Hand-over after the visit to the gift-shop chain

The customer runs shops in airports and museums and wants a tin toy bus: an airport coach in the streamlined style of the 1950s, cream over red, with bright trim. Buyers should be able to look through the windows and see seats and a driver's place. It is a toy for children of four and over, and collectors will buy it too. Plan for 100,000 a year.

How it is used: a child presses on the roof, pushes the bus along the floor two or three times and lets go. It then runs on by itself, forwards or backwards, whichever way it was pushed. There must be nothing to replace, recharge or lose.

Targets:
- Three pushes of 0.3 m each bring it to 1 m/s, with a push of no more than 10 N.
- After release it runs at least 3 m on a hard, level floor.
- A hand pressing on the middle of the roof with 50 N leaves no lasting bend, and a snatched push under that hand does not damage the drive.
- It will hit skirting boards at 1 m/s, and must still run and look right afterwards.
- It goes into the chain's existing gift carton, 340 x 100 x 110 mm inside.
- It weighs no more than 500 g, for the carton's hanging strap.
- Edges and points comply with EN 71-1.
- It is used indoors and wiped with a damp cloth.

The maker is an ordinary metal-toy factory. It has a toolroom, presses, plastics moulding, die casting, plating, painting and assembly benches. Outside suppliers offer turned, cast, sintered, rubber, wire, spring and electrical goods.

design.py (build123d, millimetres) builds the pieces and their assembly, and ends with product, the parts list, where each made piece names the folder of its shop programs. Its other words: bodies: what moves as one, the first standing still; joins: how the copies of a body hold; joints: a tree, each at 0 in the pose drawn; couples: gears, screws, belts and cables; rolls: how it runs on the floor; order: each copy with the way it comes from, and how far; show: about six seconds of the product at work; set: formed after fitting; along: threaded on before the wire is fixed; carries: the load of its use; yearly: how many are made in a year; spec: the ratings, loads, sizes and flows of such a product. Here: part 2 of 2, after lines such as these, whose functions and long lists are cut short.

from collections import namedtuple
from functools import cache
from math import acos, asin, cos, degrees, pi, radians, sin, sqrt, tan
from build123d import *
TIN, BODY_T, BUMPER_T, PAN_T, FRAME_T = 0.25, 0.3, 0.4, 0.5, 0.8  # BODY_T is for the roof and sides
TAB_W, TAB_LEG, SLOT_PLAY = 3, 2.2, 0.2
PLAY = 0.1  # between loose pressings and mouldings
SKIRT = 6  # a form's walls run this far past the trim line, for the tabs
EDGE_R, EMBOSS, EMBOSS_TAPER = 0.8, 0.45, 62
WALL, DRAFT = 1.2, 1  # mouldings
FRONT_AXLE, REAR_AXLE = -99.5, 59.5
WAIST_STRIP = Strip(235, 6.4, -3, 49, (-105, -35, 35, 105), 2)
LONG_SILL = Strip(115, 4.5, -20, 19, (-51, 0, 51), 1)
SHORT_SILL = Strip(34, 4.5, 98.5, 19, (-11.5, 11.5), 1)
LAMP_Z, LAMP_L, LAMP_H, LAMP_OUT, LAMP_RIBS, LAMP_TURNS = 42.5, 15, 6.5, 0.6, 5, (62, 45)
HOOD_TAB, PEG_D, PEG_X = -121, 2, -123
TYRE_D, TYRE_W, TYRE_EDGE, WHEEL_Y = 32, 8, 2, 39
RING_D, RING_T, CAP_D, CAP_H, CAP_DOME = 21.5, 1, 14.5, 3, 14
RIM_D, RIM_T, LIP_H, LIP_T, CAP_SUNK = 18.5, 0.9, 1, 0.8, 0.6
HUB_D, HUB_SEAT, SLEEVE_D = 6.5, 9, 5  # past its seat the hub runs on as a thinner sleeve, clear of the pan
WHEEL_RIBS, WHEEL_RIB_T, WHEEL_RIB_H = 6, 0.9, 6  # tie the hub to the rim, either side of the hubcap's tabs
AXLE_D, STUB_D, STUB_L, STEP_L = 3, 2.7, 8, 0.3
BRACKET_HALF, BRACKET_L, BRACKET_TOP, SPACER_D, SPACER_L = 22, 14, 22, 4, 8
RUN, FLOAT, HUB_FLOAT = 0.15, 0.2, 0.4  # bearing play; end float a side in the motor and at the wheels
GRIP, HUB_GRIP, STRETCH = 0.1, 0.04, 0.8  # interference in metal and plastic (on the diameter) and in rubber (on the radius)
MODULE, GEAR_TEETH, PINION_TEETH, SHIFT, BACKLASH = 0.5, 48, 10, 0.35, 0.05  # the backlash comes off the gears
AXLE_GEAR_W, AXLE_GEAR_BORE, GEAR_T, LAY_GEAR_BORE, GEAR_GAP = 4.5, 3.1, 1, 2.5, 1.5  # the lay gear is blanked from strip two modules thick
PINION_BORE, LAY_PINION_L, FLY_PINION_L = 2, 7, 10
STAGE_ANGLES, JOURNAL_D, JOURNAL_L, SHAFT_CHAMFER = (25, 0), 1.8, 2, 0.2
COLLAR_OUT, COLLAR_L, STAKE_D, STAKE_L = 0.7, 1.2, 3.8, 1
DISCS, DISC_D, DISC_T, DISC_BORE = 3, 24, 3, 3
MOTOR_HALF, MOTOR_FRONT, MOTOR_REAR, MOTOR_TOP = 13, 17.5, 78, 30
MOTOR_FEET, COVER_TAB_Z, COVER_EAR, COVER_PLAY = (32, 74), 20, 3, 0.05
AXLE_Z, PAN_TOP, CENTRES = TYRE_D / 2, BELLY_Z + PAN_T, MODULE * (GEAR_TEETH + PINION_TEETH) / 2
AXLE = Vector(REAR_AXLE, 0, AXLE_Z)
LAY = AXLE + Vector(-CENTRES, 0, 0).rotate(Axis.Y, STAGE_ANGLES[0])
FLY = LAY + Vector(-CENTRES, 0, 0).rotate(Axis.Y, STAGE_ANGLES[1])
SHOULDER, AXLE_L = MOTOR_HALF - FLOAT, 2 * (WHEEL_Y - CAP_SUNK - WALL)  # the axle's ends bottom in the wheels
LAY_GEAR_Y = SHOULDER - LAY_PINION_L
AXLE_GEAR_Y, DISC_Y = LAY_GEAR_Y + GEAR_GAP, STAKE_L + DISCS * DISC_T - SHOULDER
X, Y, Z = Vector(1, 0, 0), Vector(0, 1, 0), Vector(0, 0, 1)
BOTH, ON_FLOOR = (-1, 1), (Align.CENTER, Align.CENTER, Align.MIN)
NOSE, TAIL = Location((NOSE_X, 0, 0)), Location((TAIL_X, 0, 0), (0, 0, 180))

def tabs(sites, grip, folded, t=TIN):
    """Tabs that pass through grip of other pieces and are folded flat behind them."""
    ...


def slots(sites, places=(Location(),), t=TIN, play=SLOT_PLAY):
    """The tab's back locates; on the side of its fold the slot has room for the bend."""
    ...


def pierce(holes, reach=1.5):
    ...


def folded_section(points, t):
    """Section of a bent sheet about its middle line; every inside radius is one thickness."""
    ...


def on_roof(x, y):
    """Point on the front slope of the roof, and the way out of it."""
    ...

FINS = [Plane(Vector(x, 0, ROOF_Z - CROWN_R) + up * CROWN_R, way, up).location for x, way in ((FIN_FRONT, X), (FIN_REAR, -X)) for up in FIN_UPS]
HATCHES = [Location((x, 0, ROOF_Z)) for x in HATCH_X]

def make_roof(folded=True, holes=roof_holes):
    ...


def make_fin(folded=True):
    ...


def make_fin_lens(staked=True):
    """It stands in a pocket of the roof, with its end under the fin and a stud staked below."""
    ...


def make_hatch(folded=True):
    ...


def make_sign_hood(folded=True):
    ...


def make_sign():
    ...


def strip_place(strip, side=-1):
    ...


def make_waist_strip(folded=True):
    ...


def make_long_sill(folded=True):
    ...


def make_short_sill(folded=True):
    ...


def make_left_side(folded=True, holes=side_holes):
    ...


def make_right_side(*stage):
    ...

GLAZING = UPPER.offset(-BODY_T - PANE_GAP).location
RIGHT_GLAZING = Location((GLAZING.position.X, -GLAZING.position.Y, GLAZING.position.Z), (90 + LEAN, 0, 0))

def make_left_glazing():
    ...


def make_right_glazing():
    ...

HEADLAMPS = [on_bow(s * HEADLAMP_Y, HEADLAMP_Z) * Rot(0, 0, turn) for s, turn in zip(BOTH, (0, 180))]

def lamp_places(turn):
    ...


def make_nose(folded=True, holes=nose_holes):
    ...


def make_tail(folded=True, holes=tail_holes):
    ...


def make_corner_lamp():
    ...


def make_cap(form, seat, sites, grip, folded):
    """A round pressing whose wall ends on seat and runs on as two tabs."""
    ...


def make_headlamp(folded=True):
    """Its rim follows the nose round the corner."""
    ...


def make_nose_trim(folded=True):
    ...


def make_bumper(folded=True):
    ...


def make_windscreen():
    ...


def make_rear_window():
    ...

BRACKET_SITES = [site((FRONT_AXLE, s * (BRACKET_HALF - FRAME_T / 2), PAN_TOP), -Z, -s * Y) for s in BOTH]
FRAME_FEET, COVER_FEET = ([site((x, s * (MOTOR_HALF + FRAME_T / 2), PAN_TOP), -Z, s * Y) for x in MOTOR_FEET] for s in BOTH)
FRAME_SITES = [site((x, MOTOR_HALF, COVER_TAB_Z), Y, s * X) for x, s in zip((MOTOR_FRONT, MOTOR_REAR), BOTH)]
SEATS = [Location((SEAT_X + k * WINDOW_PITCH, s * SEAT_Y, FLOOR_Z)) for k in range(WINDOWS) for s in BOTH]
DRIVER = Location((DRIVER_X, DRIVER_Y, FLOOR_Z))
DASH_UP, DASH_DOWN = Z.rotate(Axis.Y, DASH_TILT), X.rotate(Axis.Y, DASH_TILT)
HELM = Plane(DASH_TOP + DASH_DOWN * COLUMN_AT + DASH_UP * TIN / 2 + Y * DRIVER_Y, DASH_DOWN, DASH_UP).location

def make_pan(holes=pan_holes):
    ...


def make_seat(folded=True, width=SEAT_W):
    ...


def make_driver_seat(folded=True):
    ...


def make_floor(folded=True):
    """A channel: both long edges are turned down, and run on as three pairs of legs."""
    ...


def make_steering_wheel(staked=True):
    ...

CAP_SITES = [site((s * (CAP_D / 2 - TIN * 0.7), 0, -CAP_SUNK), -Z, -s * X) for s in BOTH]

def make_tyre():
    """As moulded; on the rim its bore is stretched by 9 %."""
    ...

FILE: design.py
def make_wheel():
    """z = 0 is the face of the cream ring. The bore is blind, so that the wheel is pressed home to a stop."""
    web, hub = -CAP_SUNK - WALL, BRACKET_HALF + HUB_FLOAT - WHEEL_Y
    bore, free, rim, lean = (STUB_D - HUB_GRIP) / 2, AXLE_D / 2 + PLAY, RIM_D / 2, PLAY
    lip, recess = -RING_T - TYRE_W - PLAY, CAP_D / 2 + 2 * SLOT_PLAY
    with BuildPart() as wheel:
        with BuildSketch(Plane.XZ) as section:
            Polygon((bore, -HUB_SEAT), (free, -HUB_SEAT - STEP_L), (free + lean, hub), (SLEEVE_D / 2, hub), (SLEEVE_D / 2 + lean, -HUB_SEAT - WALL),
                    (HUB_D / 2 - lean, -HUB_SEAT), (HUB_D / 2, web), (rim - RIM_T - lean, web), (rim - RIM_T, lip - LIP_T),
                    (rim + LIP_H, lip - LIP_T), (rim + LIP_H, lip), (rim, lip), (rim, -RING_T),
                    (RING_D / 2, -RING_T), (RING_D / 2, 0), (recess, 0), (recess, -CAP_SUNK), (0, -CAP_SUNK), (0, web), (bore, web), align=None)
            fillet(section.vertices().group_by(Axis.Y)[-1].sort_by(Axis.X)[-1], EDGE_R)
        revolve(axis=Axis.Z)
        with BuildSketch(Plane.XY.offset(web)), PolarLocations((HUB_D + RIM_D - RIM_T) / 4, WHEEL_RIBS, 180 / WHEEL_RIBS):
            Rectangle((RIM_D - HUB_D) / 2, WHEEL_RIB_T)
        extrude(amount=-WHEEL_RIB_H, taper=DRAFT / 2)
        pierce(slots(CAP_SITES, t=2 * TIN, play=TIN), 2)
    return wheel.part

def hubcap_form(inset=0):
    with BuildPart() as form:
        with Locations((0, 0, CAP_H - CAP_SUNK - CAP_DOME)):
            Sphere(CAP_DOME - inset)
        Cylinder(CAP_D / 2 - inset, 2 * SKIRT, mode=Mode.INTERSECT)
        fillet(form.edges().filter_by(GeomType.CIRCLE).filter_by(lambda e: e.is_closed).sort_by(Axis.Z)[-1], EDGE_R - inset)
    return form.part


def make_hubcap(folded=True):
    return make_cap(hubcap_form, Pos(0, 0, -CAP_SUNK - SKIRT) * Cylinder(CAP_D, SKIRT, align=ON_FLOOR), CAP_SITES, WALL, folded)


def axle_profile(driven):
    """Radius and z. The stubs are thinner than the wire, so that their knurls pass through the gear and the bearings. The gear is pressed up to a collar."""
    end, start, stop = AXLE_L / 2, AXLE_GEAR_Y, AXLE_GEAR_Y + AXLE_GEAR_W
    stub = [(0, end), (STUB_D / 2 - SHAFT_CHAMFER, end), (STUB_D / 2, end - SHAFT_CHAMFER), (STUB_D / 2, end - STUB_L), (AXLE_D / 2, end - STUB_L - STEP_L)]
    tight, collar = (AXLE_GEAR_BORE + GRIP) / 2, AXLE_GEAR_BORE / 2 + COLLAR_OUT
    seat = [(AXLE_D / 2, start - STEP_L), (tight, start), (tight, stop), (collar, stop), (collar, SHOULDER), (AXLE_D / 2, SHOULDER)]
    return [(r, -z) for r, z in stub] + (seat if driven else []) + stub[::-1]


def revolved(profile):
    with BuildPart() as part:
        with BuildSketch(Plane.XZ):
            Polygon(*profile, align=None)
        revolve(axis=Axis.Z)
    return part.part


def make_front_axle():
    return revolved(axle_profile(False))


def make_rear_axle():
    return revolved(axle_profile(True))


SPACER_FROM = (MOTOR_HALF + FRAME_T + BRACKET_HALF + HUB_FLOAT - SPACER_L) / 2  # midway between the motor and the wheel


def make_spacer():
    with BuildPart() as spacer:
        Cylinder(SPACER_D / 2, SPACER_L, align=ON_FLOOR)
        Hole(AXLE_D / 2 + PLAY)
    return spacer.part


def make_axle_bracket(folded=True):
    y, top = BRACKET_HALF - FRAME_T / 2, BRACKET_TOP - FRAME_T / 2
    with BuildPart() as bracket:
        with BuildSketch(Plane.YZ.offset(FRONT_AXLE)):
            add(folded_section([(-y, PAN_TOP), (-y, top), (y, top), (y, PAN_TOP)], FRAME_T))
        extrude(amount=BRACKET_L / 2, both=True)
        with Locations(Plane.XZ), Locations((FRONT_AXLE, AXLE_Z)):
            Hole((AXLE_D + RUN) / 2)
        add(tabs(BRACKET_SITES, PAN_T, folded, FRAME_T))
    return bracket.part


# Flywheel motor
BEARINGS = ((AXLE, AXLE_D), (LAY, JOURNAL_D), (FLY, JOURNAL_D))
SHAFT_END = SHOULDER + JOURNAL_L
# Steps of a steel spindle from its left end: diameter, and the y that it runs to. Each gear, pinion and disc is pressed up to a shoulder.
PINION_END = ((PINION_BORE + GRIP, SHOULDER - FLOAT), (JOURNAL_D, SHAFT_END))
LAY_STEPS = ((JOURNAL_D, -SHOULDER), (LAY_GEAR_BORE, LAY_GEAR_Y - GEAR_T - COLLAR_L), (LAY_GEAR_BORE + 2 * COLLAR_OUT, LAY_GEAR_Y - GEAR_T),
             (LAY_GEAR_BORE + GRIP, LAY_GEAR_Y), *PINION_END)


def flywheel_steps(staked):
    """The end of the discs' seat is staked over the last disc."""
    seat, face = DISC_BORE + GRIP, STAKE_L - SHOULDER
    spare = STAKE_L * (STAKE_D**2 - JOURNAL_D**2) / (seat**2 - JOURNAL_D**2)
    start = ((JOURNAL_D, -SHOULDER), (STAKE_D, face)) if staked else ((JOURNAL_D, face - spare),)
    return (*start, (seat, DISC_Y), (DISC_BORE + 2 * COLLAR_OUT, DISC_Y + COLLAR_L), (DISC_BORE, SHOULDER - FLY_PINION_L), *PINION_END)


def bearings():
    for centre, d in BEARINGS:
        with Locations(Plane.XZ), Locations((centre.X, centre.Z)):
            Hole((d + RUN) / 2)


def make_motor_frame(folded=True):
    back = -MOTOR_HALF - FRAME_T / 2
    with BuildPart() as frame:
        with BuildSketch(Plane.XY.offset(PAN_TOP)):
            add(folded_section([(MOTOR_FRONT, MOTOR_HALF), (MOTOR_FRONT, back), (MOTOR_REAR, back), (MOTOR_REAR, MOTOR_HALF)], FRAME_T))
        extrude(amount=MOTOR_TOP - PAN_TOP)
        bearings()
        add(tabs(FRAME_SITES, FRAME_T, folded, FRAME_T) + tabs(FRAME_FEET, PAN_T, folded, FRAME_T))
    return frame.part


def make_motor_cover(folded=True):
    with BuildPart() as cover:
        with BuildSketch(Plane.XZ.offset(-MOTOR_HALF)):
            with Locations(((MOTOR_FRONT + MOTOR_REAR) / 2, PAN_TOP)):
                RectangleRounded(MOTOR_REAR - MOTOR_FRONT + 2 * COVER_EAR, MOTOR_TOP - PAN_TOP, 1, align=(Align.CENTER, Align.MIN))
        extrude(amount=-FRAME_T)
        bearings()
        pierce(slots(FRAME_SITES, t=FRAME_T, play=COVER_PLAY))
        add(tabs(COVER_FEET, PAN_T, folded, FRAME_T))
    return cover.part


def toothed(teeth, shift, backlash=0):
    """Involute outline of 20 degrees, with a tooth on +x."""
    pitch, press = MODULE * teeth / 2, radians(20)
    base, root, tip = pitch * cos(press), pitch + MODULE * (shift - 1.25), pitch + MODULE * (shift + 1)

    def flank(r, side, k):
        slope = acos(min(base / r, 1))
        half = (pi / 2 + 2 * shift * tan(press) - backlash / MODULE) / teeth + tan(press) - press - tan(slope) + slope
        return (X * r).rotate(Axis.Z, 360 * k / teeth + side * degrees(half))

    foot = max(root, base)
    with BuildLine() as tooth:
        for side in BOTH:
            ThreePointArc(*[flank(r, side, 0) for r in (foot, (foot + tip) / 2, tip)])
            if foot > root:
                Line(flank(root, side, 0), flank(foot, side, 0))
        Line(flank(tip, -1, 0), flank(tip, 1, 0))
        Line(flank(root, 1, 0), flank(root, -1, 1))
    return Face(Wire([edge.rotate(Axis.Z, 360 * k / teeth) for k in range(teeth) for edge in tooth.edges()]))


def make_gear(outline, width, bore):
    with BuildPart() as gear:
        extrude(outline, amount=width, dir=Z)
        Hole(bore / 2)
    return gear.part


def make_axle_gear():
    """Wide enough for the torque at which the tyres skid under a full hand."""
    return make_gear(toothed(GEAR_TEETH, -SHIFT, BACKLASH), AXLE_GEAR_W, AXLE_GEAR_BORE)


def make_lay_gear():
    return make_gear(toothed(GEAR_TEETH, -SHIFT, BACKLASH), GEAR_T, LAY_GEAR_BORE)


def make_lay_pinion():
    return make_gear(toothed(PINION_TEETH, SHIFT), LAY_PINION_L, PINION_BORE)


def make_flywheel_pinion():
    return make_gear(toothed(PINION_TEETH, SHIFT), FLY_PINION_L, PINION_BORE)


def spindle_profile(steps):
    """Radius and z, with both ends chamfered."""
    tip, bounds = JOURNAL_D / 2 - SHAFT_CHAMFER, [SHAFT_CHAMFER - SHAFT_END, *[to for _, to in steps[:-1]], SHAFT_END - SHAFT_CHAMFER]
    return [(0, -SHAFT_END), (tip, -SHAFT_END), *[(d / 2, z) for k, (d, _) in enumerate(steps) for z in bounds[k:k + 2]], (tip, SHAFT_END), (0, SHAFT_END)]


def make_lay_shaft():
    return revolved(spindle_profile(LAY_STEPS))


def make_flywheel_shaft(staked=True):
    return revolved(spindle_profile(flywheel_steps(staked)))


def make_flywheel_disc():
    with BuildPart() as disc:
        Cylinder(DISC_D / 2, DISC_T, align=ON_FLOOR)
        Hole(DISC_BORE / 2)
    return disc.part


def on_shaft(centre, y, way=1, angle=0):
    """A place on a cross shaft: z along way * y, x pointing forward and up by angle."""
    return Plane(centre + Y * y, (-X).rotate(Axis.Y, angle), way * Y).location


if __name__ == "__main__":
    fin, lens, hatch, bumper, lamp, headlamp = make_fin(), make_fin_lens(), make_hatch(), make_bumper(), make_corner_lamp(), make_headlamp()
    waist, long_sill, short_sill, seat = make_waist_strip(), make_long_sill(), make_short_sill(), make_seat()
    tyre, wheel, hubcap, spacer, disc = make_tyre(), make_wheel(), make_hubcap(), make_spacer(), make_flywheel_disc()
    axles = [Vector(FRONT_AXLE, 0, AXLE_Z), AXLE]
    wheels = [on_shaft(centre, s * WHEEL_Y, s) for centre in axles for s in BOTH]
    half_pitch = 180 / PINION_TEETH

    assembly = Compound(children=[
        Location() * make_pan(),  # Pan-1
        Location() * make_left_side(),  # Left side-1
        Location() * make_right_side(),  # Right side-1
        Location() * make_roof(),  # Roof-1
        NOSE * make_nose(),  # Nose-1
        TAIL * make_tail(),  # Tail-1
        NOSE * make_windscreen(),  # Windscreen-1
        TAIL * make_rear_window(),  # Rear window-1
        GLAZING * make_left_glazing(),  # Left glazing-1
        RIGHT_GLAZING * make_right_glazing(),  # Right glazing-1
        *[place * fin for place in FINS],  # Fin
        *[place * lens for place in FINS],  # Fin lens
        *[place * hatch for place in HATCHES],  # Hatch
        Location() * make_sign_hood(),  # Sign hood-1
        Location() * make_sign(),  # Sign-1
        *[strip_place(WAIST_STRIP, s) * waist for s in BOTH],  # Waist strip
        *[strip_place(LONG_SILL, s) * long_sill for s in BOTH],  # Long sill
        *[strip_place(SHORT_SILL, s) * short_sill for s in BOTH],  # Short sill
        *[end * bumper for end in (NOSE, TAIL)],  # Bumper
        *[end * place * lamp for end, turn in zip((NOSE, TAIL), LAMP_TURNS) for place in lamp_places(turn)],  # Corner lamp
        *[NOSE * place * headlamp for place in HEADLAMPS],  # Headlamp
        NOSE * make_nose_trim(),  # Nose trim-1
        Location() * make_floor(),  # Floor-1
        *[place * seat for place in SEATS],  # Seat
        DRIVER * make_driver_seat(),  # Driver seat-1
        HELM * make_steering_wheel(),  # Steering wheel-1
        *[place * Pos(0, 0, -RING_T - TYRE_W / 2) * tyre for place in wheels],  # Tyre
        *[place * wheel for place in wheels],  # Wheel
        *[place * hubcap for place in wheels],  # Hubcap
        on_shaft(axles[0], 0) * make_front_axle(),  # Front axle-1
        on_shaft(AXLE, 0) * make_rear_axle(),  # Rear axle-1
        *[on_shaft(AXLE, s * SPACER_FROM, s) * spacer for s in BOTH],  # Spacer
        Location() * make_axle_bracket(),  # Axle bracket-1
        Location() * make_motor_frame(),  # Motor frame-1
        Location() * make_motor_cover(),  # Motor cover-1
        on_shaft(AXLE, AXLE_GEAR_Y, 1, STAGE_ANGLES[0]) * make_axle_gear(),  # Axle gear-1
        on_shaft(LAY, LAY_GEAR_Y, -1, STAGE_ANGLES[1]) * make_lay_gear(),  # Lay gear-1
        on_shaft(LAY, 0) * make_lay_shaft(),  # Lay shaft-1
        on_shaft(LAY, LAY_GEAR_Y, 1, STAGE_ANGLES[0] + half_pitch) * make_lay_pinion(),  # Lay pinion-1
        on_shaft(FLY, 0) * make_flywheel_shaft(),  # Flywheel shaft-1
        on_shaft(FLY, SHOULDER - FLY_PINION_L, 1, STAGE_ANGLES[1] + half_pitch) * make_flywheel_pinion(),  # Flywheel pinion-1
        *[on_shaft(FLY, DISC_Y - k * DISC_T, -1) * disc for k in range(DISCS)],  # Flywheel disc
    ])

STEEL, RED, CREAM, BRIGHT, ZINC = "steel DC01", "#ee4046 paint", "#ece0c4 paint", "nickel", "zinc steel"
IVORY, RUBY = "#ecdcb0 plastic", "#a8101e plastic"
TABBED = {"Left side": RED, "Right side": RED, "Roof": CREAM, "Nose": RED, "Tail": RED, "Hatch": CREAM, "Floor": "#7a6238 paint", "Seat": RED, "Driver seat": RED,
          **dict.fromkeys(["Fin", "Sign hood", "Waist strip", "Long sill", "Short sill", "Bumper", "Headlamp", "Nose trim", "Hubcap"], BRIGHT),
          **dict.fromkeys(["Axle bracket", "Motor frame", "Motor cover"], ZINC)}
PIECES = {**{name: (STEEL, finish) for name, finish in TABBED.items()},
          **dict.fromkeys(["Windscreen", "Rear window", "Left glazing", "Right glazing"], ("PS", "clear")),
          "Fin lens": ("PS", RUBY), "Corner lamp": ("PS", RUBY), "Sign": ("PS", "#d8282a plastic"), "Steering wheel": ("ABS", IVORY), "Wheel": ("PP", IVORY),
          "Tyre": ("rubber NR", "black rubber"), "Pan": (STEEL, "black paint"), "Axle gear": ("sintered steel", "steel"), "Lay gear": ("steel C45", ZINC), "Flywheel disc": (STEEL, ZINC),
          **dict.fromkeys(["Front axle", "Rear axle", "Lay shaft", "Flywheel shaft"], ("cold-heading steel C10C", ZINC)),
          **dict.fromkeys(["Lay pinion", "Flywheel pinion"], ("brass C360", "brass")), "Spacer": ("brass C260", "brass")}
UP, LEFT, RIGHT, AHEAD, BEHIND = Z, -Y, Y, -X, X
SIDES = (("Left", 1, LEFT), ("Right", 2, RIGHT))
STRIPS = ("Waist strip", "Long sill", "Short sill")


def copies(name, *numbers):
    return [f"{name}-{k}" for k in numbers]


def put(names, way=None, travel=15):
    return {"put": names, "from": way, "travel": travel} if way else {"put": names}


def joined(names, to, how="stake"):
    return [[name, to, how] for name in names]


def wheel_set(*numbers):
    return [f"{name}-{k}" for k in numbers for name in ("Wheel", "Tyre", "Hubcap")]


def end_steps(panel, number, place, turn):
    lamps = [put([f"Corner lamp-{2 * number - 1 + k}"], -(place * at).x_axis.direction, 6) for k, at in enumerate(lamp_places(turn))]
    return [put([panel]), *lamps, put([f"Bumper-{number}"], -place.x_axis.direction, 25)]


product = {
    "name": "Tinplate airport bus",
    "yearly": 100000,
    "pieces": {name: {"folder": name.lower().replace(" ", "_"), "material": material, "finish": finish, **({"set": True} if name in [*TABBED, "Steering wheel", "Fin lens", "Flywheel shaft"] else {})}
               for name, (material, finish) in PIECES.items()},
    "bodies": {
        "bus": ["Pan-1"],
        "front wheels": ["Front axle-1", *wheel_set(1, 2)],
        "rear wheels": ["Rear axle-1", "Axle gear-1", *copies("Spacer", 1, 2), *wheel_set(3, 4)],  # the spacers lie free on the axle
        "lay shaft": ["Lay shaft-1", "Lay gear-1", "Lay pinion-1"],
        "flywheel": ["Flywheel shaft-1", "Flywheel pinion-1", *copies("Flywheel disc", 1, 2, 3)],
    },
    "joins": [
        *joined(["Left side-1", "Right side-1", "Nose-1", "Tail-1", "Floor-1", "Axle bracket-1", "Motor frame-1", "Motor cover-1"], "Pan-1"),
        *[join for side, k, _ in SIDES for join in joined(["Roof-1", "Nose-1", "Tail-1", *[f"{strip}-{k}" for strip in STRIPS]], f"{side} side-1")],
        *[[f"Waist strip-{k}", f"{side} glazing-1", "stake"] for side, k, _ in SIDES],
        *joined([*copies("Fin", 1, 2, 3, 4), *copies("Fin lens", 1, 2, 3, 4), *copies("Hatch", 1, 2), "Sign hood-1"], "Roof-1"),
        *joined(["Bumper-1", "Nose trim-1", *copies("Headlamp", 1, 2)], "Nose-1"), ["Bumper-2", "Tail-1", "stake"],
        *joined([*copies("Seat", *range(1, len(SEATS) + 1)), "Driver seat-1", "Steering wheel-1"], "Floor-1"),
        *joined(copies("Corner lamp", 1, 2), "Nose-1", "glue"), *joined(copies("Corner lamp", 3, 4), "Tail-1", "glue"),  # the floor's corners stop them 0.35 further in
        ["Motor frame-1", "Motor cover-1", "stake"],
        *[join for k in (1, 2, 3, 4) for join in ([f"Hubcap-{k}", f"Wheel-{k}", "stake"], [f"Tyre-{k}", f"Wheel-{k}", "press"], [f"Wheel-{k}", "Front axle-1" if k < 3 else "Rear axle-1", "press"])],
        ["Axle gear-1", "Rear axle-1", "press"], *joined(["Lay gear-1", "Lay pinion-1"], "Lay shaft-1", "press"),
        *joined(["Flywheel pinion-1", *copies("Flywheel disc", 1, 2, 3)], "Flywheel shaft-1", "press"), ["Flywheel shaft-1", "Flywheel disc-3", "stake"],
    ],
    # The shafts run in oiled holes in the sheet
    "joints": [{"name": body, "type": "hinge", "on": "bus", "moves": body, "at": at, "axis": LEFT}
               for body, at in (("front wheels", (FRONT_AXLE, 0, AXLE_Z)), ("rear wheels", AXLE), ("lay shaft", LAY), ("flywheel", FLY))],
    "couples": [
        {"follows": "lay shaft", "drive": "rear wheels", "ratio": -GEAR_TEETH / PINION_TEETH, "between": ["Lay pinion-1", "Axle gear-1"]},
        {"follows": "flywheel", "drive": "lay shaft", "ratio": -GEAR_TEETH / PINION_TEETH, "between": ["Flywheel pinion-1", "Lay gear-1"]},
    ],
    "rolls": {"along": AHEAD, "wheels": [["front wheels", "Tyre-1"], ["rear wheels", "Tyre-3"]]},
    "order": [
        {"group": "lay", "steps": [put(["Lay shaft-1"]), put(["Lay gear-1"], RIGHT), put(["Lay pinion-1"], RIGHT)]},
        {"group": "fly", "steps": [put(["Flywheel shaft-1"]), *[put([disc], LEFT) for disc in copies("Flywheel disc", 1, 2, 3)], put(["Flywheel pinion-1"], RIGHT)]},
        {"group": "rear axle", "steps": [put(["Rear axle-1"]), put(["Axle gear-1"], LEFT, 50)]},
        {"group": "motor", "steps": [put(["Motor frame-1"]), put(["@fly"], RIGHT, 30), put(["@lay"], RIGHT, 30), put(["@rear axle"], RIGHT, 55),
                                     put(["Motor cover-1"], RIGHT, 35), *[put([f"Spacer-{k}"], way, 30) for _, k, way in SIDES]]},
        *[{"group": f"wheel {k}", "steps": [put([f"Wheel-{k}"]), put([f"Tyre-{k}"], -way, 20), put([f"Hubcap-{k}"], way)]} for k, way in enumerate((LEFT, RIGHT) * 2, 1)],
        {"group": "interior", "steps": [put(["Floor-1"]), put([*copies("Seat", *range(1, len(SEATS) + 1)), "Driver seat-1"], UP), put(["Steering wheel-1"], DASH_UP)]},
        *[{"group": side, "steps": [put([f"{side} side-1"]), put([f"{side} glazing-1"], -way), put([f"{strip}-{k}" for strip in STRIPS], way)]} for side, k, way in SIDES],
        {"group": "nose", "steps": [*end_steps("Nose-1", 1, NOSE, LAMP_TURNS[0]), put(["Nose trim-1"], AHEAD),
                                    *[put([f"Headlamp-{k}"], at.z_axis.direction) for k, at in enumerate(HEADLAMPS, 1)]]},
        {"group": "tail", "steps": end_steps("Tail-1", 2, TAIL, LAMP_TURNS[1])},
        {"group": "roof", "steps": [put(["Roof-1"]), *[put([f"{name}-{k}"], at.z_axis.direction) for name in ("Fin lens", "Fin") for k, at in enumerate(FINS, 1)],
                                    put([*copies("Hatch", 1, 2), "Sign-1"], UP), put(["Sign hood-1"], on_roof(HOOD_TAB, 0)[1])]},
        {"group": "body", "steps": [put(["@Left"]), put(["@nose"], AHEAD), put(["@Right"], BEHIND, 30), put(["@tail"], BEHIND),
                                    put(["Windscreen-1", "Rear window-1"], UP, 35), put(["@roof"], UP)]},
        put(["Pan-1"]), put(["@motor", "Axle bracket-1"], UP, 20), put(["Front axle-1"], LEFT, 85),
        *[put([f"@wheel {k}"], way, 25) for k, way in enumerate((LEFT, RIGHT) * 2, 1)],  # each is pressed home by its ring
        put(["@interior"], UP, 45), put(["@body"], UP, 60),
    ],
    "show": [{"move": {"roll": 120}, "seconds": 1.5}, {"move": {"roll": 600}, "seconds": 4.5, "steady": True}],
    "carries": [{"on": ["Roof-1"], "newtons": 50}],
    "spec": {"size": [306, 89, 95], "grams": 491, "loads": [{"joint": "rear wheels", "newton_metres": 0.5}]},
}
